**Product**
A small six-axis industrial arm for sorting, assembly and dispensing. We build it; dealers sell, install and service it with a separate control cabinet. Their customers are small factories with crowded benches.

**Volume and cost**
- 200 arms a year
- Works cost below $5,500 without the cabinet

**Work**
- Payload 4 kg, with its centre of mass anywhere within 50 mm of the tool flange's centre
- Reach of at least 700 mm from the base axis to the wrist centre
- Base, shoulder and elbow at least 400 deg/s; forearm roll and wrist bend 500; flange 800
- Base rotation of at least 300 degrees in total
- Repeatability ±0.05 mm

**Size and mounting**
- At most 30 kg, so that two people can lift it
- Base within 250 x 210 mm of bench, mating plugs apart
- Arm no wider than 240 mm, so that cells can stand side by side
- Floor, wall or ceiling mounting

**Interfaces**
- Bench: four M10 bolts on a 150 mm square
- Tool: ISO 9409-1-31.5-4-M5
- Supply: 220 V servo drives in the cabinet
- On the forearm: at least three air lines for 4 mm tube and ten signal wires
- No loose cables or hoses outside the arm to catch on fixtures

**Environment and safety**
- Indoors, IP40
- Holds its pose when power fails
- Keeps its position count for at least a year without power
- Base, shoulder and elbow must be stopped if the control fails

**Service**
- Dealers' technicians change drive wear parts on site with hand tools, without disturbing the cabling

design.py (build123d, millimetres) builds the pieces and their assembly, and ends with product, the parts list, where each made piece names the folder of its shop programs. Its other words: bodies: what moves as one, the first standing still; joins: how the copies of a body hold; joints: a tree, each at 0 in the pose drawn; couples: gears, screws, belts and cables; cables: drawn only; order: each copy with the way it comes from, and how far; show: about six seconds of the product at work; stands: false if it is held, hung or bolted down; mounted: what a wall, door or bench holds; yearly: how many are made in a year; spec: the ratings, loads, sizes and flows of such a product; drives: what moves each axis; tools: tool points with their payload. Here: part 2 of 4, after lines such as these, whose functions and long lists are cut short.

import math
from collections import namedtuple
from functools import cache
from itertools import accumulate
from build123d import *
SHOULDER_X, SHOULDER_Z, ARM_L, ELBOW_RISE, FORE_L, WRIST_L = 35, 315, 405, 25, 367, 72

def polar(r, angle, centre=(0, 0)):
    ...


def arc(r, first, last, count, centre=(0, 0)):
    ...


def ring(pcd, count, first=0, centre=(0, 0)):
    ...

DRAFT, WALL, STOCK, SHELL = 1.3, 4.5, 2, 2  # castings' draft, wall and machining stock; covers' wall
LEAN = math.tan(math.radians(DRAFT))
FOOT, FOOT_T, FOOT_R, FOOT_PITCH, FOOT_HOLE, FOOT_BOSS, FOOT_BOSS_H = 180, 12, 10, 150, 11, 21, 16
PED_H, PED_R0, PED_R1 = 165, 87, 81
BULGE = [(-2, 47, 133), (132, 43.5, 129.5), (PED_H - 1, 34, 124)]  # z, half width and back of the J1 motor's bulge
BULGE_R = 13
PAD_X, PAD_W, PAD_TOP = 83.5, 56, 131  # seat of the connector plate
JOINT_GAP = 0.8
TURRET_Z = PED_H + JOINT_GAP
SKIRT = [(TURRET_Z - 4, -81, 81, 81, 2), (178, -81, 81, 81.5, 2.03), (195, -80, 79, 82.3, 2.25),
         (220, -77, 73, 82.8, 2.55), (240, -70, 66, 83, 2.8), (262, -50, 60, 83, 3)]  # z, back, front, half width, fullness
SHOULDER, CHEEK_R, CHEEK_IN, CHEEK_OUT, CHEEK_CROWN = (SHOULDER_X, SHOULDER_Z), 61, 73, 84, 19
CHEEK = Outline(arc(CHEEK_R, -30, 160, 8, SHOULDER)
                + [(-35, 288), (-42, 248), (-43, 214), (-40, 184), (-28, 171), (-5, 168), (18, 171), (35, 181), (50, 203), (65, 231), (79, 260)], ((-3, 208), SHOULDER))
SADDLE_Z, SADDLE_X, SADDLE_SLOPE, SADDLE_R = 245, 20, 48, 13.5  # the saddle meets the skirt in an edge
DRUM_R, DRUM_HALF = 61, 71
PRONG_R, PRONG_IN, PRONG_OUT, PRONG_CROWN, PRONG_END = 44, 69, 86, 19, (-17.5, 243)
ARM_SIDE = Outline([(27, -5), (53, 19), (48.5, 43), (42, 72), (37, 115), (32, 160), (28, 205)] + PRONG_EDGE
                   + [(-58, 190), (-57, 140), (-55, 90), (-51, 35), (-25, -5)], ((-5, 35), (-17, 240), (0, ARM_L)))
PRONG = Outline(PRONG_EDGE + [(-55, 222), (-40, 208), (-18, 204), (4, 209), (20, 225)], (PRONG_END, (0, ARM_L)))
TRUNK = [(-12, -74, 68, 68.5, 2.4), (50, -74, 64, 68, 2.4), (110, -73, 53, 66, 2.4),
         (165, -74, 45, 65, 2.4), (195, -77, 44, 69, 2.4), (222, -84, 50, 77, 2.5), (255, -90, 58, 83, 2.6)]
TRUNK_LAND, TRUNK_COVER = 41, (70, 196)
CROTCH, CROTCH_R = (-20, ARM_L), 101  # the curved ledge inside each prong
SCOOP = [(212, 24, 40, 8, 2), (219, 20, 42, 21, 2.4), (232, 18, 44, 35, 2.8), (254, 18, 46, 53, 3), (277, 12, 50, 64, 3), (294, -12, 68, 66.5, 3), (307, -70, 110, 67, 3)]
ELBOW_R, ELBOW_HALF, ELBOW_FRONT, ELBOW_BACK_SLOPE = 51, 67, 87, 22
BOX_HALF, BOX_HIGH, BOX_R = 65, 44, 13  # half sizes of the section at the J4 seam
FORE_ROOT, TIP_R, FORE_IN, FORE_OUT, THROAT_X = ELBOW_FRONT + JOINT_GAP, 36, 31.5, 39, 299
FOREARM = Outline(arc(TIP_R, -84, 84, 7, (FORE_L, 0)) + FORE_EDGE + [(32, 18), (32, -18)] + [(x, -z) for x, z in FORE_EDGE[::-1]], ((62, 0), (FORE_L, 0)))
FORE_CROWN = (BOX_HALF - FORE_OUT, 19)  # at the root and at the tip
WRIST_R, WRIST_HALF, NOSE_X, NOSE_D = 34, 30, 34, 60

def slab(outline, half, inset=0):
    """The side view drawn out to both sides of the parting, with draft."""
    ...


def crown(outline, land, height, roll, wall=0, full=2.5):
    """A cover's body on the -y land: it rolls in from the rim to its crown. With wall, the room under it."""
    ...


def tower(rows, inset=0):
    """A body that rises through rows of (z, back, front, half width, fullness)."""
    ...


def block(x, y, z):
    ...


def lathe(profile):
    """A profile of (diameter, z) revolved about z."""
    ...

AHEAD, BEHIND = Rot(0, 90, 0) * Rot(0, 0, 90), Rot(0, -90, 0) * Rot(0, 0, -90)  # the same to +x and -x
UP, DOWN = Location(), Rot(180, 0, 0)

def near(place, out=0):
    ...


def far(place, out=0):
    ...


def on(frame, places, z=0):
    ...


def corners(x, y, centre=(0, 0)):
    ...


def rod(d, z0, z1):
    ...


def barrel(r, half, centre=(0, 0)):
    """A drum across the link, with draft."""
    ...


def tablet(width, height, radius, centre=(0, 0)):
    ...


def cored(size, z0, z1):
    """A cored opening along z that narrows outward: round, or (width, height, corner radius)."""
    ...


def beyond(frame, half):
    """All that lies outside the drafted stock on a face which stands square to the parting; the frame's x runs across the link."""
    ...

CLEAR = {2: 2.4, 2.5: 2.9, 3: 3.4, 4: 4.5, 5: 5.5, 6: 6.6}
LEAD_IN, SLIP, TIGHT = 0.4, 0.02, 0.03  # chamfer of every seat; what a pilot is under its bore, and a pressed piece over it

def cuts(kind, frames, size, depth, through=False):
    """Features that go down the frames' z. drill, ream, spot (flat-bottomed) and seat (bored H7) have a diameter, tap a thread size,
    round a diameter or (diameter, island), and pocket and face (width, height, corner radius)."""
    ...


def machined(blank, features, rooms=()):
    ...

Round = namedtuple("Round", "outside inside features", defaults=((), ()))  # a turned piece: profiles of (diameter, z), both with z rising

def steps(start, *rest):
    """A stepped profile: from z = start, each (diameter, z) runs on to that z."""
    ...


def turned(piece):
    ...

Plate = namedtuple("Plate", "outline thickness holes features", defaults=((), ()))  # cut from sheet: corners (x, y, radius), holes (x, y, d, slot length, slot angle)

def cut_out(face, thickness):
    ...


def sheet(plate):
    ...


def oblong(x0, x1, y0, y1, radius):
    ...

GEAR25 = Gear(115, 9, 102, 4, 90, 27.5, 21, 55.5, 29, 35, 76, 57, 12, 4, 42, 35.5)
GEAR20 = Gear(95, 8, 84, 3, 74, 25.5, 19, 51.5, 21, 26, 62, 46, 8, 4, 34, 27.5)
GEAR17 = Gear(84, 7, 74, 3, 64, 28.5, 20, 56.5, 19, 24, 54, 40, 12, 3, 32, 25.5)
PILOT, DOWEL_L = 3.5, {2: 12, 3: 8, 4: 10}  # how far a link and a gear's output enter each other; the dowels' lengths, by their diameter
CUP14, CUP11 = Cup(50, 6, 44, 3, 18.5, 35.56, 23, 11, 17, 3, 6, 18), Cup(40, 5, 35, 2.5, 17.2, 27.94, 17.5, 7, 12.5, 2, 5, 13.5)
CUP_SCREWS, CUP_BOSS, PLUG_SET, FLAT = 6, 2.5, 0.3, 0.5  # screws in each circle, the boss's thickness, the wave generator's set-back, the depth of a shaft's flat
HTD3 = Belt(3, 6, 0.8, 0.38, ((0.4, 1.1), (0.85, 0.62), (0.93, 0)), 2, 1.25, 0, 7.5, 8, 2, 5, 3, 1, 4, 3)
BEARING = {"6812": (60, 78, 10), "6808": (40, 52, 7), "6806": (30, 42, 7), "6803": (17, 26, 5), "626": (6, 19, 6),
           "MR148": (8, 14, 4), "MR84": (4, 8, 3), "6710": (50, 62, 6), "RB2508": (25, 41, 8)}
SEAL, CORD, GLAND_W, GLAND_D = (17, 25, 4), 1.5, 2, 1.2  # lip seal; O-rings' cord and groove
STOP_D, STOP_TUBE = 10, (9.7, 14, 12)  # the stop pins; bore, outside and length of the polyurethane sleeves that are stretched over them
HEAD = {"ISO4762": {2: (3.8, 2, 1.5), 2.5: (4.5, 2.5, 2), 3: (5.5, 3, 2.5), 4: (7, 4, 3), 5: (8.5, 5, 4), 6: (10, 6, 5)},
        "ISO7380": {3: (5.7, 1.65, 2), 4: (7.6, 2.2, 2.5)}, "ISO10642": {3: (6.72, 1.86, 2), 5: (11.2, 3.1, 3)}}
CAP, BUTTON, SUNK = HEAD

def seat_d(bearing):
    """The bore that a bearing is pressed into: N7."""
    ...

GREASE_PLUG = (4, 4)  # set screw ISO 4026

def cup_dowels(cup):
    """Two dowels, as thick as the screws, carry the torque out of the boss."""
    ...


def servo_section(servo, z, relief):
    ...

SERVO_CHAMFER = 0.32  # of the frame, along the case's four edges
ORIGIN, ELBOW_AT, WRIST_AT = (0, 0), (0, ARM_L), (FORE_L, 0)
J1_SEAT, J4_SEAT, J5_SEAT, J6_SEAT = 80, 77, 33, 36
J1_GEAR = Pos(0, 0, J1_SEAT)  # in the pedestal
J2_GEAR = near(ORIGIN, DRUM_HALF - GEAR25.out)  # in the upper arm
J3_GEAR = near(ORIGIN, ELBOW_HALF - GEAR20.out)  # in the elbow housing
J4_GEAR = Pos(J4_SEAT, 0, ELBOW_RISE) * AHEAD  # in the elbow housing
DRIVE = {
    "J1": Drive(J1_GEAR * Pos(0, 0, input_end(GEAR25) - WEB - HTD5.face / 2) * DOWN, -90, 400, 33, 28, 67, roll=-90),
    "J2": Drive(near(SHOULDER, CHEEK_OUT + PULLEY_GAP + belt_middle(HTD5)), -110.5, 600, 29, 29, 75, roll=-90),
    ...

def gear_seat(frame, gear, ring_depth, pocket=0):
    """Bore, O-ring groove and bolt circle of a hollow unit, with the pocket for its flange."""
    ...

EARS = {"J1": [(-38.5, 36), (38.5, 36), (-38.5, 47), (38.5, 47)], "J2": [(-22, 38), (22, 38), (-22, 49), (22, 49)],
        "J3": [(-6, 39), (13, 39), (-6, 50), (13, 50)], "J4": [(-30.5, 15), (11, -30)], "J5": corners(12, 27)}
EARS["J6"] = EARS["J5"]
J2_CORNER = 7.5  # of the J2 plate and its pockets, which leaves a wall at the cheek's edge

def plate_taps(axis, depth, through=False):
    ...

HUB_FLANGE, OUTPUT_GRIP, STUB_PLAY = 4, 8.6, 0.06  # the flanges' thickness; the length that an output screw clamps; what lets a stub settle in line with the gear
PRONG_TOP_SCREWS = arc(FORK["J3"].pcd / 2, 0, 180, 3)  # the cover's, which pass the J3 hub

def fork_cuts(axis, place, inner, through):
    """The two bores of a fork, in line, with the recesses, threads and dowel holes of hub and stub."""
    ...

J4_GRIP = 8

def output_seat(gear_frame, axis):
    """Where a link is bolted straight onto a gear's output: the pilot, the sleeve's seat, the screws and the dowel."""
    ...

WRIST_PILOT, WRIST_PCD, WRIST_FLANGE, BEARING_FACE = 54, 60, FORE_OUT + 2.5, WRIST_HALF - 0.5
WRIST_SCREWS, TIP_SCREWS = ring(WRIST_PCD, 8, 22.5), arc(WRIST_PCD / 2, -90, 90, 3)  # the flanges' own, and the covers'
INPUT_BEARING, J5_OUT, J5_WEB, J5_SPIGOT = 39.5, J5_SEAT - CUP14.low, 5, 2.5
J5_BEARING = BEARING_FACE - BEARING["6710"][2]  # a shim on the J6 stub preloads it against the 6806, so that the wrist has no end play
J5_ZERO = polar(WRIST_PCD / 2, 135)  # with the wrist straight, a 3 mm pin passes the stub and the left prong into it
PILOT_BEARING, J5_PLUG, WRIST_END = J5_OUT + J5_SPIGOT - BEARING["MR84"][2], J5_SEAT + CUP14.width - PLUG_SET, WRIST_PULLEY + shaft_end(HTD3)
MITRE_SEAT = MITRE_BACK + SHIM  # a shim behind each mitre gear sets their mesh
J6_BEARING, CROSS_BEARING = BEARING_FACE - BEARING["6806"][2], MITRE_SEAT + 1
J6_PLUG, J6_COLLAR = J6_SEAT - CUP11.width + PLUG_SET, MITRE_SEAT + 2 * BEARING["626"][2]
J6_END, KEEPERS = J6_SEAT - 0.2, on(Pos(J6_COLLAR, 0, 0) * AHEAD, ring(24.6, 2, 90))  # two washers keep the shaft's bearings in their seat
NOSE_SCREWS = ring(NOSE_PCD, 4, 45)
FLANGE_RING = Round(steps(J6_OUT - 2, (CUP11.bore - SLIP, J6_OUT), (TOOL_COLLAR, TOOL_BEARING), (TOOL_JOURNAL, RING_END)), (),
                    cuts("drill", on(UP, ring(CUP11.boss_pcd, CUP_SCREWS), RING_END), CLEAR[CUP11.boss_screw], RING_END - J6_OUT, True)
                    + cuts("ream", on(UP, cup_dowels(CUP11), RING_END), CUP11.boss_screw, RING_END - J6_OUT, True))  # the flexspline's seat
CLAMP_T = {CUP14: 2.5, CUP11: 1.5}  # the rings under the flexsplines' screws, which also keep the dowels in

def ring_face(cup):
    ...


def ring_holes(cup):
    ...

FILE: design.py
def make_j5_ring():
    return machined(cut_out(ring_face(CUP14), CLAMP_T[CUP14]), ring_holes(CUP14))


def make_j6_ring():
    return machined(cut_out(ring_face(CUP11), CLAMP_T[CUP11]), ring_holes(CUP11))


def make_flange_ring():
    return turned(FLANGE_RING)


# ---------------------------------------------------------------- J1's stop
# The turret's sleeved pin meets the block's tooth at 170.5 degrees each way. The sleeve takes a slow overrun. At full speed and load, under 200 J,
# the pin bends over at 260 N m and 12 kN, and is renewed; block, screws and castings bear that force.
STOP_R, STOP_ROOT, STOP_GRIP, STOP_TIP, STOP_SHELF = 62, 12, 30, 140, 122  # the pin's circle, its root and what is pressed in of it; z of its tip and of the block's foot
STOP_PIN = Round(steps(STOP_TIP, (STOP_D, STOP_TIP + STOP_TUBE[2]), (STOP_ROOT + TIGHT, TURRET_Z + STOP_GRIP)))
STOP_FOOT, STOP_T, STOP_TOOTH, STOP_PITCH, STOP_FACE = (40, 10), 12, 6.5, 27, GEAR25.od / 2 + 1
STOP_HALF = [(STOP_FOOT[0] / 2, 0, 1), (STOP_FOOT[0] / 2, STOP_FOOT[1], 1), (7.5, STOP_FOOT[1], 1),
             (STOP_TOOTH / 2, STOP_TIP - STOP_SHELF - 1, 3), (STOP_TOOTH / 2, STOP_TIP - STOP_SHELF + STOP_TUBE[2], 1)]
STOP_SCREWS = [Pos(side * STOP_PITCH / 2, STOP_FOOT[1], STOP_T / 2) * Rot(-90, 0, 0) for side in (-1, 1)]
STOP_BLOCK = Plate(STOP_HALF + [(-x, y, radius) for x, y, radius in STOP_HALF[::-1]], STOP_T, [], cuts("drill", STOP_SCREWS, CLEAR[6], STOP_FOOT[1], True))
STOP_BLOCK_AT = near((0, STOP_SHELF), STOP_FACE)


def make_stop_pin():
    return turned(STOP_PIN)


def make_stop_block():
    return sheet(STOP_BLOCK)


# ---------------------------------------------------------------- pedestal
DECK, DECK_SLOT, CEILING = J1_SEAT - 12, Rot(0, 0, 6) * Pos(66, 0), 160
FOOT_DOWELS = [(-80, -55), (80, -55)]  # 6 H7, by which the robot finds its place on the bench again
J1_ZERO = 87  # at J1 = 0 a 4 mm pin drops through the lug behind the turret into the motor's bulge, this far from the axis
FLOOR_RECESS, FLOOR_D, FLOOR_TAB = 4, 171, (43, 129)
FLOOR_SCREWS = [(side * x, y) for x, y in ((28, -74), (56, 56), (39.5, 100)) for side in (-1, 1)]
TOOLING = corners(58, 34)  # holes in the deck, by which the casting is tied to its fixture
TOOLING_HOLES = cuts("drill", on(UP, TOOLING, J1_SEAT + STOCK), 6.6, J1_SEAT + STOCK - DECK, True)
PANEL, PANEL_Z = Pos(PAD_X, 0, 0) * AHEAD, (15, 130)  # the seat of the connector plate and the battery plate
PANEL_MIDDLE, PANEL_W, PLUG_Z = 10.5, 77, 49  # the connector plate reaches further back than the battery plate
PANEL_SEAM, PANEL_SCREWS, BATTERY_SCREWS = 76.5, corners(35, 26, (PANEL_MIDDLE, 46)), corners(24.5, 20.5, (0, 103.5))  # the battery plate lies above the seam
OUTER_EARTH = PANEL * Pos(39, 85)  # for the installer's second earth conductor
EARTH = Pos(36, -60, DECK - STOCK) * Rot(0, 0, 190) * DOWN  # a bare boss under the deck


@cache
def pedestal_skin():
    with BuildPart() as skin:
        add(lathe([(0, 0), (2 * PED_R0 + 2, 0), (2 * PED_R0 + 1, FOOT_T), (2 * PED_R0 - 1.5, FOOT_T + 2),
                   (2 * PED_R0 - 3, FOOT_T + 7), (2 * PED_R1, PED_H + STOCK), (0, PED_H + STOCK)]))
        add(cored((FOOT, FOOT, FOOT_R), -STOCK, FOOT_T))
        add([at * cored(FOOT_BOSS, 0, FOOT_BOSS_H + STOCK) for at in on(UP, corners(FOOT_PITCH / 2, FOOT_PITCH / 2))])
        loft([Pos(0, 0, z) * tablet(2 * half, back - 40, BULGE_R, (0, back / 2 + 20)) for z, half, back in BULGE], ruled=True)
        add(Pos(PAD_X - 12, 0, 0) * cored((33.4, PAD_W + 6, 6), -STOCK, PAD_TOP))
        add(Pos(PAD_X - 12.5, PANEL_MIDDLE + PANEL_W / 2 - 14, 0) * cored((33.4, 34, 6), -STOCK, OUTER_EARTH.position.Z + 8))
        add(Pos(0, J1_ZERO - 3, 0) * cored(20, CEILING, PED_H + STOCK))
    return skin.part


@cache
def pedestal_rooms():
    """One core, printed above and below: the room under the deck, the room over it and the motor's well."""
    low, high, motor = 2 * (PED_R0 - 7), 2 * (PED_R1 - 5.5), DRIVE["J1"].centres
    with BuildPart() as room:
        add(lathe([(0, -22), (low - 2, -22), (low, -STOCK), (low - 4, DECK - 3), (low - 10, DECK),
                   (GEAR25.body - 2 * STOCK, DECK), (GEAR25.body - 2 * STOCK, J1_SEAT + STOCK),
                   (low - 10, J1_SEAT + STOCK), (low - 4, J1_SEAT + STOCK + 3), (high, PED_H + STOCK), (high - 2, PED_H + 22), (0, PED_H + 22)]))
        loft([Pos(0, motor + 0.7, z) * tablet(w, h, r)
              for z, w, h, r in ((-22, 68, 66, 5), (-STOCK, 70, 68, 5), (62, 67, 66, 5), (132, 66, 65.4, 9), (140, 65.6, 64.6, 9),
                                 (CEILING - 5, 63, 60, 9), (CEILING, 56, 58, 12))], ruled=True)
        add(DECK_SLOT * cored((14, 38, 6), DECK - 1, J1_SEAT + STOCK + 1))
        add(Pos(0, -STOP_FACE - 15, 0) * cored((STOP_FOOT[0] + 5, 30, 3), STOP_SHELF - 21, STOP_SHELF + STOCK), mode=Mode.SUBTRACT)  # the stop block's shelf
        add([Pos(side * 39.5, 57, DECK + 1) * DOWN * cored((14, 37, 4), 0, DECK + 1 + STOCK - DRIVE["J1"].mount.position.Z) for side in (-1, 1)], mode=Mode.SUBTRACT)  # pads of the motor plate
        add([at * rod(14, -STOCK, 19) for at in on(UP, FLOOR_SCREWS[:4])] + [EARTH * rod(11, STOCK, -STOCK - 1)], mode=Mode.SUBTRACT)
    return [room.part]


def pedestal_cuts():
    under, plate_z, bolts = Pos(0, 0, -STOCK) * DOWN, DRIVE["J1"].mount.position.Z, corners(FOOT_PITCH / 2, FOOT_PITCH / 2)
    return (cuts("face", under * Pos(0, -22), (FOOT + 6, 232, 1), STOCK) + cuts("round", DOWN, FLOOR_D + 1, FLOOR_RECESS)
            + cuts("pocket", DOWN * Pos(0, -FLOOR_TAB[1] + 39.5), (2 * FLOOR_TAB[0] + 1, 80, 10.5), FLOOR_RECESS)
            + cuts("tap", [Pos(x, y, FLOOR_RECESS) * DOWN for x, y in FLOOR_SCREWS], 4, 8) + cuts("drill", on(DOWN, bolts), FOOT_HOLE, FOOT_BOSS_H, True)
            + cuts("pocket", Pos(0, 49.5, plate_z - STOCK) * DOWN, (97, 29, 6.5), STOCK) + plate_taps("J1", 9)
            + cuts("spot", EARTH * Pos(0, 0, STOCK), 12, STOCK) + cuts("tap", EARTH, 4, 9)
            + cuts("ream", on(DOWN, [(x, -y) for x, y in FOOT_DOWELS]), 6, 7)
            + cuts("face", Pos(0, 7, PED_H + STOCK), (2 * PED_R1 + 6, 2 * PED_R1 + 20, 1), STOCK) + cuts("seat", Pos(0, J1_ZERO, PED_H), 4, 3.5)
            + cuts("pocket", Pos(0, -STOP_FACE - 2.5, STOP_SHELF + STOCK), (STOP_FOOT[0] + 6, 22, 5.2), STOCK)
            + cuts("tap", [STOP_BLOCK_AT * at * Pos(0, 0, -STOP_FOOT[1]) for at in STOP_SCREWS], 6, 16.5)
            + gear_seat(J1_GEAR, GEAR25, J1_SEAT - DECK) + cuts("spot", on(UP, bolts, FOOT_BOSS_H + STOCK), FOOT_BOSS + 1, STOCK)
            + cuts("pocket", PANEL * Pos(PANEL_MIDDLE, PANEL_Z[0] + 64.5, 5), (PANEL_W + 14, 130, 6.5), 5)
            + cuts("pocket", PANEL * Pos(0, 72), (42, 108, 6.5), 14) + cuts("pocket", PANEL * Pos(PANEL_MIDDLE, PLUG_Z), (PANEL_W - 7, 36, 6.5), 22)
            + cuts("tap", on(PANEL, PANEL_SCREWS + BATTERY_SCREWS), 3, 6) + cuts("tap", OUTER_EARTH, 4, 8))


def make_pedestal():
    return machined(pedestal_skin(), TOOLING_HOLES + pedestal_cuts(), pedestal_rooms())


# ---------------------------------------------------------------- turret
J1_OUT, J1_OUTPUT, NECK_D, NECK_FLARE = J1_SEAT + GEAR25.out, J1_GEAR * Rot(0, 0, 15), 92, 110
SLOPE = Pos(SADDLE_X, 0, SADDLE_Z) * Rot(0, SADDLE_SLOPE, 0)
HATCH, HATCH_X = (57, 72, 12), -8.5  # the way in to J1's output screws; the four foremost pass milled holes under the lid and the buffer
HATCH_HOLES = [polar(GEAR25.out_pcd / 2, angle) for angle in (-45, -15, 15, 45)]
LID_HALF, LID_BACK, LID_FRONT, LID_T, LID_BEND, LID_CORNER = 47, 64, 9, 1.5, 2, 3
LID_SCREWS = on(UP, corners(25, 42, (SADDLE_X - LID_BACK / 2, 0)), SADDLE_Z)
BUFFER_SIZE, BUFFER_SCREWS, BUFFER_SINK = (13, 42, 6), [(0, -15), (0, 15)], 2  # the screws' heads lie this far under its face
BUFFER = Plate(oblong(-BUFFER_SIZE[0] / 2, BUFFER_SIZE[0] / 2, -BUFFER_SIZE[1] / 2, BUFFER_SIZE[1] / 2, 2), BUFFER_SIZE[2])
FRONT_BUFFER = SLOPE * Pos(LID_FRONT + 7, 0, -2)  # in a shallow seat; the upper arm meets it at J2 = -145.5
REAR_BUFFER = Pos(SADDLE_X - LID_BACK - 8, 0, SADDLE_Z + 5)  # on a pad; met at J2 = 91
CHEEK_SCREWS = [polar(54, 128, SHOULDER), polar(54, 27, SHOULDER), (53, 229), (-27, 279)]
CHEEK_FOOT_SCREW = (-8, 172.3)  # low enough to leave a wall beside the motor plate's pocket
TRANSPORT_LUGS = [(45, 174), (-45, 174)]  # take the pins of the shipping bracket
J2_ZERO = polar(52, 80)  # with the arm upright, a 4 mm pin passes the left cheek into the drum
J2_MOTOR = (DRIVE["J2"].mount.position.X, DRIVE["J2"].mount.position.Z)
CLAMP_PITCH = 28  # the cable clamps under the left covers
CHEEK_CLAMP = far(polar(62, DRIVE["J2"].angle, SHOULDER), CHEEK_OUT) * Rot(0, 0, -DRIVE["J2"].angle - 90)
CLAMP_SCREWS = [(-CLAMP_PITCH / 2, 0), (CLAMP_PITCH / 2, 0)]


@cache
def turret_gap(wall=0):
    """The room between the cheeks: level behind the knee of the saddle, and falling in front of it."""
    trough = Solid.extrude(Plane.YZ.offset(-200) * tablet(2 * (CHEEK_IN + wall), 400, SADDLE_R + wall, (0, 200 - wall)), (400, 0, 0))
    knee = Pos(SADDLE_X, 0, SADDLE_Z)
    with BuildPart() as gap:
        add([knee * trough, SLOPE * trough, knee * Rot(0, SADDLE_SLOPE / 2, 0) * block((-9, 9), (-LID_HALF - 2, LID_HALF + 2), (-0.4 - wall, 9))])
        seat = tablet(BUFFER_SIZE[0] + 1 + 2 * wall, BUFFER_SIZE[1] + 1 + 2 * wall, 2 + wall)
        extrude(FRONT_BUFFER * Pos(0, 0, -1.5 * wall) * seat, 12)
    return gap.part


@cache
def turret_skin():
    low = J1_OUT - PILOT
    with BuildPart() as skin:
        add(tower(SKIRT))
        add(slab(CHEEK, CHEEK_OUT + STOCK))
        add([barrel(5.5, 76, lug) for lug in TRANSPORT_LUGS])
        add([side((3 - J1_ZERO, TURRET_Z + 3)) * cored((18, 14, 4), 0, 7) for side in (near, far)])
        add(beyond(Pos(0, 0, TURRET_Z) * DOWN * Rot(0, 0, 90), CHEEK_OUT), mode=Mode.SUBTRACT)
        add(lathe([(0, low - 3), (NECK_D, low - 1.6), (NECK_D, 128), (NECK_FLARE, CEILING - 2), (NECK_FLARE, TURRET_Z + 2), (0, TURRET_Z + 2)]))
    return skin.part


@cache
def turret_rooms():
    floor = J1_OUT + OUTPUT_GRIP + STOCK
    with BuildPart() as room:
        add(tower(SKIRT, WALL + 1))
        add(block((-90, 90), (-68, 68), (TURRET_Z + 6, 300)), mode=Mode.INTERSECT)
        add(turret_gap(WALL), mode=Mode.SUBTRACT)
        add(lathe([(0, floor), (72, floor), (NECK_D - 2 * WALL - 2, 130), (NECK_FLARE - 2 * WALL - 2, CEILING), (NECK_FLARE - 2 * WALL - 2, TURRET_Z),
                   (NECK_FLARE - 4, TURRET_Z + 7), (NECK_FLARE - 4, 178), (0, 178)]))
        add(Pos(-STOP_R - 2, 0, 0) * rod(2 * STOP_ROOT + 2, CEILING + 2, TURRET_Z + STOP_GRIP + 6), mode=Mode.SUBTRACT)
        add(REAR_BUFFER * block((-12, 6), (-20, 20), (-11, 0)), mode=Mode.SUBTRACT)
        add(Pos(HATCH_X, 0, 0) * cored(HATCH, 200, SADDLE_Z + 3))
        add([side(J2_MOTOR) * cored((57, 57, 10), 50, CHEEK_OUT + 22) for side in (near, far)])
        add([side(SHOULDER) * cored(d, CHEEK_IN - 2, CHEEK_OUT + 22) for side, d in ((near, 71), (far, 59))])
    pad = REAR_BUFFER * Solid.extrude(tablet(BUFFER_SIZE[0] + 2, BUFFER_SIZE[1] + 2, 3), (0, 0, -12))
    return [turret_gap() - pad, *room.part.solids()]


def turret_cuts():
    mount, low = DRIVE["J2"].mount, J1_OUT - PILOT
    floor, features = J1_OUTPUT * Pos(0, 0, GEAR25.out + OUTPUT_GRIP + STOCK), []
    for side in (near, far):
        features += (cuts("face", side((26, 272), CHEEK_OUT + STOCK), (146, 216, 1), STOCK)
                     + cuts("tap", [side(p, CHEEK_OUT) for p in CHEEK_SCREWS], 4, CHEEK_OUT - CHEEK_IN + 2, True)
                     + cuts("tap", side(CHEEK_FOOT_SCREW, CHEEK_OUT), 4, 9.5) + cuts("drill", [side(lug, 76) for lug in TRANSPORT_LUGS], 4, 5))
    return (features + fork_cuts("J2", SHOULDER, CHEEK_IN, True) + cuts("pocket", mount * Pos(0, 13, 5), (62, 89, J2_CORNER), 5)
            + cuts("pocket", mount * Pos(0, 0.5), (62, 64, J2_CORNER), 13) + plate_taps("J2", 7.5)[:2] + plate_taps("J2", 7, True)[2:]
            + cuts("tap", on(CHEEK_CLAMP, CLAMP_SCREWS), 3, 6) + cuts("tap", LID_SCREWS, 3, WALL, True)
            + cuts("tap", on(FRONT_BUFFER, BUFFER_SCREWS), 3, 1.5 * WALL, True) + cuts("tap", on(REAR_BUFFER, BUFFER_SCREWS), 3, 7)
            + cuts("ream", Pos(SHOULDER_X, 0, SHOULDER_Z) * far(J2_ZERO, CHEEK_OUT), 4, CHEEK_OUT - CHEEK_IN, True)
            + cuts("face", Pos(0, 0, low - 3) * DOWN, (NECK_D + 4, NECK_D + 4, 1), 3)
            + cuts("round", Pos(0, 0, TURRET_Z - 4) * DOWN, (200, NECK_FLARE + 0.4), 4) + output_seat(J1_OUTPUT, "J1")
            + cuts("ream", Pos(-STOP_R, 0, TURRET_Z) * DOWN, STOP_ROOT, STOP_GRIP) + cuts("ream", Pos(-J1_ZERO, 0, TURRET_Z) * DOWN, 4, 10, True)
            + cuts("round", on(UP, HATCH_HOLES, SADDLE_Z), 10.4, 28) + cuts("spot", on(floor, ring(GEAR25.out_pcd, GEAR25.out_n)), 10, STOCK) + cuts("spot", floor, 36, STOCK))


def make_turret():
    return machined(turret_skin(), turret_cuts(), turret_rooms())


# ---------------------------------------------------------------- upper arm
J3_MOTOR = (DRIVE["J3"].mount.position.X, DRIVE["J3"].mount.position.Z)
TRUNK_SCREWS, TRUNK_WALL = [(26, 112), (19, 186), (-45, 112), (-48, 186)], 8  # the rear pair and the wall
PRONG_SCREWS, PRONG_TOP = [(19.5, 256), (-18, 211.5), (-45, 322)], [(x, z + ARM_L) for x, z in PRONG_TOP_SCREWS]  # the rear ones
PRONG_CLAMP = far(polar(72, DRIVE["J3"].angle, ELBOW_AT), PRONG_OUT) * Rot(0, 0, -DRIVE["J3"].angle - 90)
PRONG_POCKETS = [(near, -6, 339, (62, 46)), (far, -9, 308, (56, 36)), (far, -6, 354, (66, 26))]  # under the covers
J3_ZERO = polar(38, -45)  # with the forearm square to the arm, a 4 mm pin passes the left prong into the elbow
TRUNK_MIDDLE, TRUNK_LENGTH = (-8, sum(TRUNK_COVER) / 2), TRUNK_COVER[1] - TRUNK_COVER[0]


@cache
def arm_body(inset=0):
    """The arm's outer body, or with an inset the room in it."""
    with BuildPart() as flanks:
        add(tower(TRUNK, inset))
        add(slab(PRONG, PRONG_OUT + 2 * STOCK, 1.8 * inset - 2.5))
    with BuildPart() as body:
        add(slab(ARM_SIDE, PRONG_OUT + STOCK, inset))
        add(flanks.part, mode=Mode.INTERSECT)
    return body.part


@cache
def arm_gap(wall=0):
    """The room between the prongs, and the scoop in front of it."""
    with BuildPart() as gap:
        add(near(CROTCH) * rod(2 * (CROTCH_R + wall), -PRONG_IN - wall, PRONG_IN + wall))
        scoop = add(Pos(0, 0, -wall) * tower(SCOOP, -wall))
        extrude(scoop.faces().sort_by(Axis.Z)[-1], 20)
    return gap.part


@cache
def arm_skin():
    with BuildPart() as skin:
        add(arm_body())
        add(barrel(DRUM_R, DRUM_HALF + STOCK))
        for side in (near, far):  # the beds of the side covers, cast with stock
            add(side(TRUNK_MIDDLE) * Pos(0, 0, 80 + TRUNK_LAND + STOCK) * DOWN * cored((200, TRUNK_LENGTH - 1, 3), 0, 80), mode=Mode.SUBTRACT)
        for side, x, z, size in PRONG_POCKETS:
            add(side((x, z), PRONG_OUT + STOCK) * DOWN * cored((*size, 9), 0, PRONG_OUT + STOCK - PRONG_IN - WALL), mode=Mode.SUBTRACT)
    return skin.part


@cache
def arm_rooms():
    seat, wall = DRUM_HALF - GEAR25.out, DRUM_HALF - BEARING["6812"][2] - 4
    with BuildPart() as room:
        add(arm_body(WALL))
        add(block((-90, 90), (-PRONG_OUT + 11, PRONG_OUT - 11), (30, 296)), mode=Mode.INTERSECT)
        add(arm_gap(WALL), mode=Mode.SUBTRACT)
        add([block((-90, 90), (side * (TRUNK_LAND - TRUNK_WALL), side * 99), (TRUNK_COVER[0] - WALL, TRUNK_COVER[1] + WALL)) for side in (-1, 1)], mode=Mode.SUBTRACT)
        add([near(ORIGIN) * rod(2 * DRUM_R + 4, seat - 10, 99), far(ORIGIN) * rod(2 * DRUM_R + 4, wall, 99)], mode=Mode.SUBTRACT)
        add([side(p) * rod(11, PRONG_OUT - 15, 99) for side in (near, far) for p in PRONG_SCREWS[:2]], mode=Mode.SUBTRACT)
        add(near(ORIGIN) * lathe([(0, -DRUM_HALF - 22), (70, -DRUM_HALF - 22), (72, -wall), (104, -wall), (112, 4 - wall), (112, seat - 10),
                                  (86, seat - 10), (86, seat + STOCK), (111, seat + STOCK), (109, DRUM_HALF + 22), (0, DRUM_HALF + 22)]))
        add([side((-14, TRUNK_MIDDLE[1])) * cored((48, 96, 16), 20, 85) for side in (near, far)])
        add([near(J3_MOTOR) * cored((57, 57, 10), 50, PRONG_OUT + 22), far(J3_MOTOR) * cored((57, 57, 10), 50, PRONG_OUT + 22)])
        add([side(ELBOW_AT) * cored(d, PRONG_IN - 2, PRONG_OUT + 22) for side, d in ((near, 57), (far, 39))])
    return [arm_gap(), *room.part.solids()]


def arm_cuts():
    mount, features = DRIVE["J3"].mount, []
    for side in (near, far):
        features += (cuts("face", side((-7, 326), PRONG_OUT + STOCK), (110, 256, 1), STOCK)
                     + cuts("face", side(ORIGIN, DRUM_HALF + STOCK), (2 * DRUM_R + 4, 2 * DRUM_R + 4, 1), STOCK)
                     + cuts("pocket", side(TRUNK_MIDDLE, TRUNK_LAND + 32), (136, TRUNK_LENGTH, 10.5), 32)
                     + cuts("tap", [side(p, TRUNK_LAND) for p in TRUNK_SCREWS], 4, TRUNK_WALL, True)
                     + cuts("tap", [side(p, PRONG_OUT) for p in PRONG_SCREWS], 4, 9.5)
                     + cuts("tap", [side(p, PRONG_OUT - HUB_FLANGE * (side is near)) for p in PRONG_TOP], 4, 9.5))
    return (features + gear_seat(J2_GEAR, GEAR25, 10, GEAR25.out)
            + cuts("seat", far(ORIGIN, DRUM_HALF), seat_d("6812"), BEARING["6812"][2] + 1) + fork_cuts("J3", ELBOW_AT, PRONG_IN, False)
            + cuts("pocket", mount * Pos(0, 0.5, 5), (62, 64, 5.2), 16) + cuts("pocket", mount * Pos(3.5, 40, 5), (35, 36, 5.2), 5)
            + plate_taps("J3", 8.5) + cuts("tap", on(PRONG_CLAMP, CLAMP_SCREWS), 3, 6)
            + cuts("ream", far(J2_ZERO, DRUM_HALF), 4, 6) + cuts("ream", Pos(0, 0, ARM_L) * far(J3_ZERO, PRONG_OUT), 4, PRONG_OUT - PRONG_IN, True))


def make_upper_arm():
    return machined(arm_skin(), arm_cuts(), arm_rooms())


# ---------------------------------------------------------------- elbow housing
BACK = Rot(0, ELBOW_BACK_SLOPE, 0) * Pos(-ELBOW_R - 2.5, 0, 0) * BEHIND  # its sloping back
ELBOW_SIDE, REAR_WAY = BOX_HALF - WALL, (-17, 59, 3, 64)  # the inside of its side walls; y and z of the way in from behind
HOOD_SCREWS = [(22, 30), (22, -14), (-14, -23.5), (-50, -23.5)]
ELBOW_TOP = Pos(32, 0, ELBOW_RISE + BOX_HIGH - 2)
ELBOW_LID_SCREWS = [(-40, -22), (-40, 22), (40, -30), (40, 30)]  # clear of the J4 motor's slide
J3_STOP, J3_PIN = far((62, 26), BOX_HALF), (STOP_D, 26)  # a sleeved pin, which meets the left prong's edges at J3 = -71 and 191.5
J4_ZERO = Pos(ELBOW_FRONT + JOINT_GAP / 2, 28, BOX_HIGH + 1), (12, 4, 1.8), 3  # at J4 = 0 a 4 mm key drops into this slot across the seam
POST_L, POST_FOOT, POST_SCREWS = 37.5, (20, 10, 7), [(-5.5, 0), (5.5, 0)]  # from a harness post's foot to the middle of the bundle
ELBOW_POST, POST_GRIP = Pos(-3, 0, ELBOW_RISE + POST_L) * Rot(0, 0, 90) * DOWN, 2.5
ELBOW_LID = Plate(oblong(-46, 46, -35, 35, 5), 1.5, [(x, y, CLEAR[3]) for x, y in ELBOW_LID_SCREWS])
J4_LUGS = on(DRIVE["J4"].mount * Pos(0, 0, HTD3.plate), EARS["J4"])


def seam_section(x, half, high, radius):
    """A section of the elbow housing, drafted from the parting."""
    with BuildSketch(mode=Mode.PRIVATE) as shape:
        Polygon((-half, -high), (0, -high - half * LEAN), (half, -high), (half, high), (0, high + half * LEAN), (-half, high), align=None)
        fillet([v for v in shape.vertices() if abs(v.X) > 1], radius)
    return Plane.YZ.offset(x) * Pos(0, ELBOW_RISE) * shape.face()


@cache
def elbow_skin():
    with BuildPart() as skin:
        extrude(seam_section(-70, BOX_HALF, BOX_HIGH - 0.6, BOX_R), 170, dir=(1, 0, 0))
        add([beyond(BACK, BOX_HALF), beyond(Pos(ELBOW_FRONT, 0, 0) * AHEAD, BOX_HALF)], mode=Mode.SUBTRACT)
        add(block((-90, -30), (-90, 90), (-40, -3)) - barrel(61, 90), mode=Mode.SUBTRACT)
        add(barrel(ELBOW_R, ELBOW_HALF + STOCK))
    return skin.part

@cache
def elbow_rooms():
    seat, ring_x, boss = ELBOW_HALF - GEAR20.out, J4_SEAT - 8, BEARING["6808"][2] + 3 - ELBOW_HALF
    with BuildPart() as room:
        extrude(seam_section(-60, ELBOW_SIDE, BOX_HIGH - WALL - 1.2, BOX_R / 2), 60 + ELBOW_FRONT - WALL, dir=(1, 0, 0))
        add(J4_GEAR * rod(GEAR17.od + 1 + 2 * WALL, ring_x - J4_SEAT, 20), mode=Mode.SUBTRACT)
        add(BACK * block((-99, 99), (-99, 99), (-WALL - 2, 50)), mode=Mode.SUBTRACT)
        add(block((-90, -20), (-90, 90), (-40, 8)), mode=Mode.SUBTRACT)
        add(near(ORIGIN) * rod(2 * ELBOW_R + 2, seat - 8, 99), mode=Mode.SUBTRACT)
        add(near(ORIGIN) * lathe([(0, -ELBOW_HALF - 20), (45, -ELBOW_HALF - 20), (47, boss), (62, boss), (68, -ELBOW_SIDE - 1), (86, -ELBOW_SIDE - 1),
                                  (92, 2 - ELBOW_SIDE), (92, seat - 8), (70, seat - 8), (70, seat + STOCK),
                                  (91.5, seat + STOCK), (89.5, ELBOW_HALF + 20), (0, ELBOW_HALF + 20)]))
        add(J4_GEAR * lathe([(0, -9), (60, -9), (60, STOCK), (80, STOCK), (80, 30), (0, 32)]))
        add([at * rod(10, -STOCK, 12) for at in J4_LUGS]
            + [J4_LUGS[0] * block((-4, 4), (0, 14), (1.5, 12)), J4_LUGS[1] * block((0, 16), (-4, 4), (1.5, 12))], mode=Mode.SUBTRACT)
        add([at * rod(10, -11, 0) for at in on(BACK, HOOD_SCREWS[:2])] + [at * rod(9, -4.5, 0) for at in on(ELBOW_TOP, ELBOW_LID_SCREWS)], mode=Mode.SUBTRACT)
        add([J3_STOP * rod(J3_PIN[0] + 9, -16, 0), far(J3_ZERO, ELBOW_HALF) * rod(10, -10, 0)], mode=Mode.SUBTRACT)
        extrude(ELBOW_POST * tablet(POST_FOOT[0] + 2, POST_FOOT[1] + 2, 2), -5, mode=Mode.SUBTRACT)
    return room.part.solids()


def elbow_cuts():
    y0, y1, z0, z1 = REAR_WAY
    lugs, heads = [at * DOWN for at in J4_LUGS], [at * DOWN for at in on(ELBOW_POST, POST_SCREWS, -POST_GRIP)]
    slot, *slot_size = J4_ZERO
    return ([cut for side in (near, far) for cut in cuts("face", side(ORIGIN, ELBOW_HALF + STOCK), (2 * ELBOW_R + 4, 2 * ELBOW_R + 4, 1), STOCK)]
            + gear_seat(J3_GEAR, GEAR20, 8, GEAR20.out) + cuts("seat", far(ORIGIN, ELBOW_HALF), seat_d("6808"), BEARING["6808"][2] + 1)
            + cuts("face", Pos(ELBOW_FRONT + 4, 0, ELBOW_RISE) * AHEAD, (2 * BOX_HALF + 4, 2 * BOX_HIGH + 6, 1), 4) + gear_seat(J4_GEAR, GEAR17, 8, ELBOW_FRONT - J4_SEAT)
            + cuts("face", BACK * Pos(0, 12, 4), (2 * BOX_HALF + 4, 100, 1), 4) + cuts("tap", on(BACK, HOOD_SCREWS), 3, 6)
            + cuts("pocket", Pos(-58, (y0 + y1) / 2, (z0 + z1) / 2) * BEHIND, (y1 - y0, z1 - z0, 8.5), 36)
            + cuts("spot", [at * Pos(0, 0, STOCK) for at in lugs], 10.5, STOCK) + cuts("tap", lugs, 3, 6)
            + cuts("pocket", ELBOW_TOP * Pos(0, 0, 3), (93, 71, 5.5), 3)
            + cuts("pocket", ELBOW_TOP * Pos(-15, 0), (22, 56, 5.5), 5) + cuts("tap", on(ELBOW_TOP, ELBOW_LID_SCREWS), 3, 5.5)
            + cuts("pocket", ELBOW_TOP * Pos(-1, 22), (32, 18, 5.5), 5)  # the window over the belt
            + cuts("spot", [at * Pos(0, 0, 2) for at in heads], 6.5, 2) + cuts("drill", heads, CLEAR[3], POST_GRIP, True)
            + cuts("ream", J3_STOP, J3_PIN[0] - TIGHT, J3_PIN[1] - STOP_TUBE[2] - 2) + cuts("ream", far(J3_ZERO, ELBOW_HALF), 4, 5)
            + cuts("pocket", Pos(0, 0, ELBOW_RISE) * slot, *slot_size))


def make_elbow_housing():
    return machined(elbow_skin(), elbow_cuts(), elbow_rooms())


# ---------------------------------------------------------------- forearm
J4_OUT = J4_SEAT + GEAR17.out
BULKHEAD, FORE_SIDE, THROAT_HOLE, THROAT_SCREWS = J4_OUT + J4_GRIP, 5, 50, [(0, -30), (0, 30)]
FORE_SCREWS, FORE_TIP = [(97, 37), (97, -37), (156, 37), (167, 36.5), (156, -37)], [(FORE_L + x, z) for x, z in TIP_SCREWS]
TOP = Pos(0, 0, 41)  # the seat of the plate with the fittings
TOP_X, TOP_SCREWS, AIR_PLACES, SOCKET_AT = (102, 268), corners(62, 33, (190, 0)), [(182, 20), (212, 9), (212, -9), (182, -20)], (248, 0)
THROAT, J4_OUTPUT = Pos(THROAT_X, 0, 0) * AHEAD, Pos(J4_SEAT, 0, 0) * AHEAD
FORE_POST = far((154, 21.5), FORE_OUT - FORE_SIDE) * Rot(0, 0, 90) * DOWN


def forearm_gap():
    return Solid.extrude(Pos(0, 0, -70) * tablet(140, 2 * FORE_IN, 3, (THROAT_X + 70, 0)), (0, 0, 140))


@cache
def forearm_skin():
    with BuildPart() as skin:
        add(slab(FOREARM, FORE_OUT + STOCK))
        add(beyond(Pos(FORE_ROOT, 0, 0) * BEHIND, FORE_OUT), mode=Mode.SUBTRACT)
    return skin.part


@cache
def forearm_rooms():
    with BuildPart() as room:
        add(slab(FOREARM, FORE_OUT, WALL))
        add(Solid.extrude(Plane.YZ.offset(BULKHEAD + STOCK) * tablet(2 * (FORE_OUT - FORE_SIDE), 82, 4, (0, -4)), (THROAT_X - WALL - BULKHEAD - STOCK, 0, 0)),
            mode=Mode.INTERSECT)
        add([side(p) * rod(10, FORE_OUT - 12, 50) for side in (near, far) for p in FORE_SCREWS[2:]]
            + [at * rod(9, -9.5, 0) for at in on(TOP, TOP_SCREWS)], mode=Mode.SUBTRACT)
        add(Pos(J4_OUT - STOCK, 0, 0) * BEHIND * lathe([(0, -15), (16, -15), (16, 0), (50, 0), (50, PILOT), (61, PILOT), (61, 28), (0, 29)]))
        add(THROAT * rod(THROAT_HOLE, -8, 2))
        for side in (near, far):
            add([side((x, z)) * cored(size, 25, FORE_OUT + 20) for x, z, size in ((BULKHEAD + 22, 0, (38, 58, 6)), (212.5, -6, (101, 44, 5)), (280, 0, (20, 50, 8)))])
            add(side(WRIST_AT) * cored(WRIST_PILOT - 2 * STOCK, FORE_IN - 2, FORE_OUT + 20))
    return [forearm_gap(), *room.part.solids()]


def forearm_cuts():
    features, thick = [], FORE_OUT - FORE_IN
    for side in (near, far):
        features += (cuts("face", side((245, 0), FORE_OUT + STOCK), (324, 94, 1), STOCK) + cuts("seat", side(WRIST_AT, FORE_OUT), WRIST_PILOT, thick, True)
                     + cuts("tap", on(side(WRIST_AT, FORE_OUT), WRIST_SCREWS), 2.5, thick, True)
                     + cuts("tap", [side(p, FORE_OUT) for p in FORE_TIP], 3, thick, True) + cuts("tap", [side(p, FORE_OUT) for p in FORE_SCREWS], 3, 7)
                     + cuts("pocket", side((BULKHEAD + 9, 0), FORE_OUT), (18, 62, 6.5), FORE_OUT + 0.5)
                     + cuts("pocket", side((THROAT_X + 17, 0), FORE_OUT), (26, 60, 6.5), 4))
    return (features + plate_taps("J5", FORE_SIDE, True) + plate_taps("J6", FORE_SIDE, True)
            + cuts("face", Pos(FORE_ROOT - 3, 0, 0) * BEHIND, (2 * FORE_OUT + 8, 96, 1), 3)
            + cuts("round", Pos(FORE_ROOT, 0, 0) * BEHIND, GEAR17.body + 1.5, J4_OUT - PILOT - FORE_ROOT) + output_seat(J4_OUTPUT, "J4")
            + cuts("pocket", *J4_ZERO) + cuts("ream", Pos(FORE_L, 0, 0) * far(J5_ZERO, FORE_OUT), 3, thick, True)
            + cuts("drill", [at * DOWN for at in on(FORE_POST, POST_SCREWS, -FORE_SIDE)], CLEAR[3], FORE_SIDE, True)
            + cuts("pocket", TOP * Pos(sum(TOP_X) / 2, 0, 4), (TOP_X[1] - TOP_X[0] + 1, 100, 6.5), 4)
            + cuts("pocket", TOP * Pos(187, 0), (148, 54, 6.5), 6) + cuts("tap", on(TOP, TOP_SCREWS), 3, 5)
            + cuts("tap", on(THROAT, THROAT_SCREWS), 3, WALL, True))


def make_forearm():
    return machined(forearm_skin(), forearm_cuts(), forearm_rooms())


# ---------------------------------------------------------------- wrist body
J5_FLEXSPLINE = near(ORIGIN, J5_SEAT) * Rot(0, 0, 30)
GREASE_PORTS = [(Pos(J6_COLLAR + 2.2, 0, NOSE_D / 2), 10.5)]  # mouth and depth: to J6's gear
GREASE_PORTS += [(Pos(0, y, -WRIST_R - 1) * DOWN, depth) for y, depth in ((-19.8, 16.5), (0, 20.5))]  # to J5's gear and to the mitre gears


@cache
def wrist_skin():
    with BuildPart() as skin:
        add(barrel(WRIST_R, WRIST_HALF + STOCK))
        add(AHEAD * rod(NOSE_D - 1, 0, NOSE_X + 5))
        add(beyond(Pos(NOSE_X, 0, 0) * AHEAD, WRIST_HALF), mode=Mode.SUBTRACT)
        add([near(ORIGIN, WRIST_HALF + STOCK) * DOWN * cored(33, 0, 12), far(ORIGIN, WRIST_HALF + STOCK) * DOWN * cored(36, 0, 7),
             far(ORIGIN, WRIST_HALF) * DOWN * cored(20, 0, WRIST_HALF)], mode=Mode.SUBTRACT)
    return skin.part


def wrist_cuts():
    face, spigot, relief = Pos(NOSE_X, 0, 0) * AHEAD, J5_OUT + J5_SPIGOT, 0.8
    return ([cut for side in (near, far) for cut in cuts("face", side(ORIGIN, WRIST_HALF + STOCK), (76, 76, 1), STOCK)]
            + cuts("seat", near(ORIGIN, WRIST_HALF), seat_d("6710"), WRIST_HALF - J5_BEARING)
            + cuts("round", near(ORIGIN, J5_BEARING), 58.5, relief) + cuts("round", near(ORIGIN, J5_BEARING - relief), 38, J5_BEARING - relief - spigot)
            + cuts("round", near(ORIGIN, spigot), (38, CUP14.bore - SLIP), J5_SPIGOT)
            + cuts("seat", near(ORIGIN, spigot), seat_d("MR84"), BEARING["MR84"][2]) + cuts("spot", near(ORIGIN, PILOT_BEARING), 6.5, 0.6)
            + cuts("tap", on(J5_FLEXSPLINE, ring(CUP14.boss_pcd, CUP_SCREWS), -CUP14.low), 3, J5_WEB, True)
            + cuts("ream", on(J5_FLEXSPLINE, cup_dowels(CUP14), -CUP14.low), 3 - TIGHT, J5_WEB, True) + cuts("ream", far(J5_ZERO, WRIST_HALF), 3, 4)
            + [cut for at, depth in GREASE_PORTS for cut in cuts("tap", at, GREASE_PLUG[0], GREASE_PLUG[1] + 2.2) + cuts("drill", at, 3.3, depth, True)]
            + cuts("seat", far(ORIGIN, WRIST_HALF), seat_d("6806"), WRIST_HALF - J6_BEARING) + cuts("round", far(ORIGIN, J6_BEARING), 38, relief)
            + cuts("pocket", far((-3, 0), J6_BEARING - relief), (30, 32, 14), J6_BEARING - relief + J5_OUT - J5_WEB)
            + cuts("drill", on(near(ORIGIN, J5_BEARING - relief), arc(24, 72, 252, 7) + [polar(24, 288)]), 8, 41)
            + cuts("face", face * Pos(0, 0, 3), (66, 66, 1), 3) + cuts("round", face, CUP11.od + 2 * GLAND_W, GLAND_D)
            + cuts("seat", face * Pos(0, 0, -GLAND_D), CUP11.od + SLIP, NOSE_X - GLAND_D - J6_COLLAR)
            + cuts("seat", Pos(J6_COLLAR, 0, 0) * AHEAD, seat_d("626"), J6_COLLAR - MITRE_SEAT) + cuts("tap", KEEPERS, 2.5, 5.5)
            + cuts("round", Pos(MITRE_SEAT, 0, 0) * AHEAD, 17.6, 7.5) + cuts("tap", on(face, NOSE_SCREWS), 3, 9.5))


def make_wrist_body():
    return machined(wrist_skin(), wrist_cuts())


# ---------------------------------------------------------------- covers
SCREW_SEAT, FORE_SEAT, TIP_SEAT = 8, 14, 10  # how far a screw's head sits above the land


def cover(outer, inner, land, screws, m):
    """A shell on the -y land, with a boss and a recess for each (place, seat, foot): the boss begins foot above the land."""
    with BuildPart() as room:
        add(inner)
        add([near(p, land) * rod(2 * m + 3, foot or -2, 40) for p, _, foot in screws], mode=Mode.SUBTRACT)
    with BuildPart() as shell:
        add(outer)
        add(room.part, mode=Mode.SUBTRACT)
        add([near(p, land) * lathe([(0, -1), (CLEAR[m], -1), (CLEAR[m], seat), (2 * m + 0.4, seat), (2 * m + 0.4, 40), (0, 40)]) for p, seat, _ in screws],
            mode=Mode.SUBTRACT)
    return shell.part


def opposite(piece):
    with BuildPart() as other:
        add(mirror(piece, Plane.XZ, mode=Mode.PRIVATE))
    return other.part


@cache
def make_right_cheek_cover():
    return cover(*(crown(CHEEK, CHEEK_OUT, CHEEK_CROWN, 30, wall) for wall in (0, SHELL)), CHEEK_OUT, [(p, SCREW_SEAT, 0) for p in CHEEK_SCREWS + [CHEEK_FOOT_SCREW]], 4)


def make_left_cheek_cover():
    return opposite(make_right_cheek_cover())


@cache
def make_right_arm_cover():
    low, high = TRUNK_COVER[0] + 0.3, TRUNK_COVER[1] - 0.3
    outer, inner = (arm_body(wall) & block((-99, 99), (-TRUNK_LAND + wall, -99), (low + wall, high - wall)) for wall in (0, SHELL))
    return cover(outer, inner, TRUNK_LAND, [(p, SCREW_SEAT, 0) for p in TRUNK_SCREWS], 4)


def make_left_arm_cover():
    return opposite(make_right_arm_cover())


@cache
def make_right_prong_cover():
    return cover(*(crown(PRONG, PRONG_OUT, PRONG_CROWN, 28, wall) for wall in (0, SHELL)), PRONG_OUT, [(p, SCREW_SEAT, 0) for p in PRONG_SCREWS + PRONG_TOP], 4)


def make_left_prong_cover():
    return opposite(make_right_prong_cover())


def fore_height(x):
    return FORE_CROWN[0] + (FORE_CROWN[1] - FORE_CROWN[0]) * (x - FORE_ROOT) / (FORE_L - FORE_ROOT)


@cache
def make_right_forearm_cover():
    outer, inner = (crown(FOREARM, FORE_OUT, fore_height, 14, wall, 2.6) - block((0, FORE_ROOT + wall), (-99, 99), (-99, 99)) for wall in (0, SHELL))
    return cover(outer, inner, FORE_OUT, [(p, FORE_SEAT, 0) for p in FORE_SCREWS] + [(p, TIP_SEAT, WRIST_FLANGE - FORE_OUT) for p in FORE_TIP], 3)


def make_left_forearm_cover():
    return opposite(make_right_forearm_cover())


HOOD_T, HOOD_Y, HOOD_Z, HOOD_X = 3, (2, 61), (11, 66), -68.5


def make_motor_hood():
    bump = lambda wall: Solid.extrude(Plane.YZ.offset(HOOD_X + wall) * tablet(HOOD_Y[1] - HOOD_Y[0] - 2 * wall,
        HOOD_Z[1] - HOOD_Z[0] - 2 * wall, 8 - wall, (sum(HOOD_Y) / 2, sum(HOOD_Z) / 2)), (60, 0, 0))
    with BuildPart() as hood:
        add(bump(0))
        fillet(hood.faces().sort_by(Axis.X)[0].edges(), 3)
        extrude(BACK * tablet(90, 80, 8, (-18, 11.5)), HOOD_T)
        add([BACK * block((-99, 99), (-99, 99), (-80, 0)), bump(SHELL)], mode=Mode.SUBTRACT)
    return machined(hood.part, cuts("drill", on(BACK, HOOD_SCREWS, HOOD_T), CLEAR[3], HOOD_T))


THROAT_SEAT = 3.5


def make_throat_cap():
    """Closes the way in to J4's output screws, and fills the fork behind the wrist."""
    with BuildPart() as cap:
        for wall, mode in ((0, Mode.ADD), (SHELL, Mode.SUBTRACT)):
            with BuildSketch(Plane.YZ):
                Polygon(*([(-38, 0), (38, 0), (38, 6), (10, 23), (-10, 23), (-38, 6)] if not wall else [(-24, 0),
                    (24, 0), (24, 11.5), (9, 23 - wall), (-9, 23 - wall), (-24, 11.5)]), align=None)
            extrude(amount=FORE_IN - 3.2 - wall, both=True, mode=mode)
    return machined(cap.part, cuts("spot", on(UP, THROAT_SCREWS, 23), 6.4, 23 - THROAT_SEAT) + cuts("drill", on(UP, THROAT_SCREWS, THROAT_SEAT), CLEAR[3], THROAT_SEAT))


CLAMP_FOOT, CLAMP_WAY = 3, (17.6, 12.8)  # 0.3 lower than the harness, which it squeezes


@cache
def make_cable_clamp():
    with BuildPart() as clamp:
        with BuildSketch(Plane.XZ):
            with Locations((0, CLAMP_FOOT / 2)):
                Rectangle(CLAMP_PITCH + 8, CLAMP_FOOT)
            RectangleRounded(CLAMP_WAY[0] + 3.2, 2 * CLAMP_WAY[1] + 4, 4)
            RectangleRounded(CLAMP_WAY[0], 2 * CLAMP_WAY[1], 2, mode=Mode.SUBTRACT)
            Rectangle(60, 30, align=(Align.CENTER, Align.MAX), mode=Mode.SUBTRACT)
        extrude(amount=4, both=True)
        with Locations(CLAMP_SCREWS):
            Hole(CLEAR[3] / 2)
    return clamp.part


BUNDLE, POST_STEM, TIE_SLOT, TIE = 16, 12, POST_L - 12.5, (3.6, 1.2)  # the harness at a post; the stem's width and its slot's top; the cable tie's section


def make_harness_post():
    """The bundle runs along y, and is tied into the saddle at its end."""
    with BuildPart() as post:
        extrude(tablet(*POST_FOOT[:2], 2), POST_FOOT[2])
        extrude(tablet(POST_STEM, POST_FOOT[1] - 2, 1.5), POST_L - 5)
        with BuildSketch(Plane.XZ):
            with Locations((0, POST_L)):
                Circle(BUNDLE / 2)
        extrude(amount=POST_FOOT[1], both=True, mode=Mode.SUBTRACT)
        add(block((-POST_STEM, POST_STEM), (-TIE[0] / 2 - 0.5, TIE[0] / 2 + 0.5), (TIE_SLOT - TIE[1] - 1, TIE_SLOT)), mode=Mode.SUBTRACT)
    return machined(post.part, cuts("drill", on(DOWN, POST_SCREWS), INSERT[0], INSERT[1] + 1))


def make_cable_tie():
    with BuildPart() as tie:
        with BuildSketch(Plane.XZ):
            for grow, mode in ((TIE[1], Mode.ADD), (0, Mode.SUBTRACT)):
                foot, r = POST_STEM / 2 + grow, BUNDLE / 2 + grow
                Polygon((-foot, TIE_SLOT - grow), (foot, TIE_SLOT - grow), (r, POST_L), (-r, POST_L), align=None, mode=mode)
                with Locations((0, POST_L)):
                    Circle(r, mode=mode)
        extrude(amount=TIE[0] / 2, both=True)
        add(block((-POST_STEM / 2 - 0.6, -POST_STEM / 2 - 5.2), (-3.1, 3.1), (TIE_SLOT - 3, TIE_SLOT + 3.4)))  # its head
    return tie.part


J1_TIE = Pos(0, DRIVE["J1"].centres, 114)  # round the J1 motor's brake
J1_LEADS = {"power": (5, (20, -25)), "encoder": (4, (24.5, -19.2))}  # each lead's diameter, and its place in the motor's chamfer


def make_motor_tie():
    """Holds J1's leads down, out of the stop pin's path."""
    servo = DRIVE["J1"].servo
    chamfer_r = (servo.frame - servo.frame * SERVO_CHAMFER) / math.sqrt(2)
    with BuildPart() as tie:
        with BuildSketch():
            add(servo_section(servo, 0, servo.frame * SERVO_CHAMFER))
            for d, place in J1_LEADS.values():
                with Locations(place):
                    Circle(d / 2)
            held = make_hull()
            offset(amount=TIE[1])
            add(held, mode=Mode.SUBTRACT)
        extrude(amount=TIE[0] / 2, both=True)
        add(Rot(0, 0, -135) * block((chamfer_r + 0.6, chamfer_r + 5.2), (-3.1, 3.1), (-3.1, 3.1)))  # its head
    return tie.part


# ---------------------------------------------------------------- plates, plugs and the backup board
PLUG_TAIL, PLUG_FLANGE, AIR_TAIL, AIR_THREAD, SOCKET_TAIL = 3.5, 3.5, 10, 5.5, 8
NUT_T, TERMINAL_T, WIRE_END = 2.5, 0.75, Pos(17, 0, 1.9) * AHEAD  # thin nuts; the ring terminal and its mouth
PANEL_T, TOP_T, FLOOR_T, STANDOFF, STANDOFF_D = 3, 2, 1.5, 5, 4.2
POWER_AT, SIGNAL_AT, PLUG_D, PLUG_HOLES = (PANEL_MIDDLE - 19, PLUG_Z), (PANEL_MIDDLE + 19, PLUG_Z), 30, corners(14.5, 14.5)
PLUG_SCREWS = [(y + a, z + b) for y, z in (POWER_AT, SIGNAL_AT) for a, b in PLUG_HOLES]
PANEL_AIR, AIR_D, SOCKET_D = [(y, 24) for y in (-15, -5, 5, 15)], 5, 12
BOARD_AT, BOARD, BOARD_T, BOARD_HOLES = (0, 93), (40, 24), 1.6, [(-16, -8), (16, -8)]
BOARD_SOCKETS = [(-10, 5), (10, 5), (0, -6)]  # for the two cells and the backup line
CELL, CELL_Z, CELL_DEPTHS, HOLDER_SCREWS = (14.5, 25), 115.5, (7.4, 22), [(-17, 115.5), (17, 115.5)]  # ER14250
STANDOFFS = [(BOARD_AT[0] - x, BOARD_AT[1] + y) for x, y in BOARD_HOLES]
CONNECTOR_PLATE = Plate(oblong(-PAD_W / 2, PANEL_W - PAD_W / 2, PANEL_Z[0], PANEL_SEAM - 0.3, 4), PANEL_T, [(*at, PLUG_D + 0.6) for at in (POWER_AT, SIGNAL_AT)],
                        cuts("drill", on(UP, PANEL_SCREWS, PANEL_T), CLEAR[3], PANEL_T, True) + cuts("tap", on(UP, PLUG_SCREWS, PANEL_T), 3, PANEL_T, True)
                        + cuts("tap", on(UP, PANEL_AIR, PANEL_T), AIR_D, PANEL_T, True))
BATTERY_PLATE = Plate(oblong(-PAD_W / 2, PAD_W / 2, PANEL_SEAM + 0.3, PANEL_Z[1], 4), PANEL_T, [],
                      cuts("drill", on(UP, BATTERY_SCREWS + HOLDER_SCREWS, PANEL_T), CLEAR[3], PANEL_T, True)
                      + cuts("ream", on(UP, STANDOFFS, PANEL_T), STANDOFF_D, PANEL_T, True))
TOP_PLATE = Plate(oblong(*TOP_X, -38, 38, 4), TOP_T, [(*p, CLEAR[3]) for p in TOP_SCREWS]
                  + [(*SOCKET_AT, SOCKET_D + 0.6)], cuts("tap", on(UP, AIR_PLACES, TOP_T), AIR_D, TOP_T, True))


BASE_CLAMP, BASE_WAY, BASE_CLAMP_SCREWS = Pos(-26, 0, FLOOR_RECESS), (23.2, 12.8), [(0, -16), (0, 16)]  # squeezes the harness onto the floor plate


def floor_face():
    with BuildSketch(mode=Mode.PRIVATE) as flat:
        Circle(FLOOR_D / 2)
        add(tablet(2 * FLOOR_TAB[0], 79, 10, (0, FLOOR_TAB[1] - 39.5)))
        with Locations(FLOOR_SCREWS):
            Circle(CLEAR[4] / 2, mode=Mode.SUBTRACT)
        with Locations([(BASE_CLAMP.position.X, y) for _, y in BASE_CLAMP_SCREWS]):
            Circle(CLEAR[3] / 2, mode=Mode.SUBTRACT)
    return flat.face()


def make_floor_plate():
    return cut_out(floor_face(), FLOOR_T)


def make_connector_plate():
    return sheet(CONNECTOR_PLATE)


def make_battery_plate():
    return sheet(BATTERY_PLATE)


def make_top_plate():
    return sheet(TOP_PLATE)


def make_elbow_lid():
    return sheet(ELBOW_LID)


def make_buffer():
    top, mouth = BUFFER.thickness, HEAD[SUNK][3][0] + 2 * BUFFER_SINK
    with BuildPart() as buffer:
        add(sheet(BUFFER))
        with Locations([(x, y, top) for x, y in BUFFER_SCREWS]):
            CounterSinkHole(CLEAR[3] / 2, mouth / 2, top, 90)
    return buffer.part


def make_saddle_lid():
    foot = polar(LID_FRONT, -SADDLE_SLOPE, (SADDLE_X, SADDLE_Z))
    with BuildPart() as lid:
        with BuildSketch(Plane.XZ):
            Polygon((SADDLE_X - LID_BACK, SADDLE_Z), (SADDLE_X, SADDLE_Z), foot, polar(LID_T, 90 - SADDLE_SLOPE, foot),
                    (SADDLE_X + LID_T * math.tan(math.radians(SADDLE_SLOPE / 2)), SADDLE_Z + LID_T), (SADDLE_X - LID_BACK, SADDLE_Z + LID_T), align=None)
        extrude(amount=LID_HALF, both=True)
        for z, radius in ((SADDLE_Z, LID_BEND), (SADDLE_Z + LID_T, LID_BEND + LID_T)):
            fillet(lid.edges().filter_by(Axis.Y).sort_by_distance((SADDLE_X, 0, z if z == SADDLE_Z else z + 2))[0], radius)
        fillet([edge for edge in lid.edges().filter_by(GeomType.LINE) if abs(edge.length - LID_T) < 0.001], LID_CORNER)
    return machined(lid.part, cuts("drill", [at * Pos(0, 0, LID_T) for at in LID_SCREWS], CLEAR[3], LID_T))


INSERT, HOLDER_INSERTS = (4, 5), on(DOWN, [(x, 0) for x, _ in HOLDER_SCREWS])  # M3 heat-set inserts: diameter and length


def make_cell_holder():
    """A box that the battery plate closes; the cells' plugs, 5.8 x 4.5, pass the window in its end."""
    (d, length), deep = CELL, CELL_DEPTHS[1] + CELL[0] / 2 + 0.3
    with BuildPart() as holder:
        extrude(tablet(41.6, 11, 4), INSERT[1])
        extrude(tablet(length + 3.8, d + 3.8, 2), deep + 1.6)
        add([block((-length / 2 - 0.3, length / 2 + 0.3), (-d / 2 - 0.3, d / 2 + 0.3), (0, deep)), block((0, length / 2 + 3), (-3.5, 3.5), (INSERT[1], deep - 4))],
            mode=Mode.SUBTRACT)
    return machined(holder.part, cuts("drill", HOLDER_INSERTS, *INSERT))
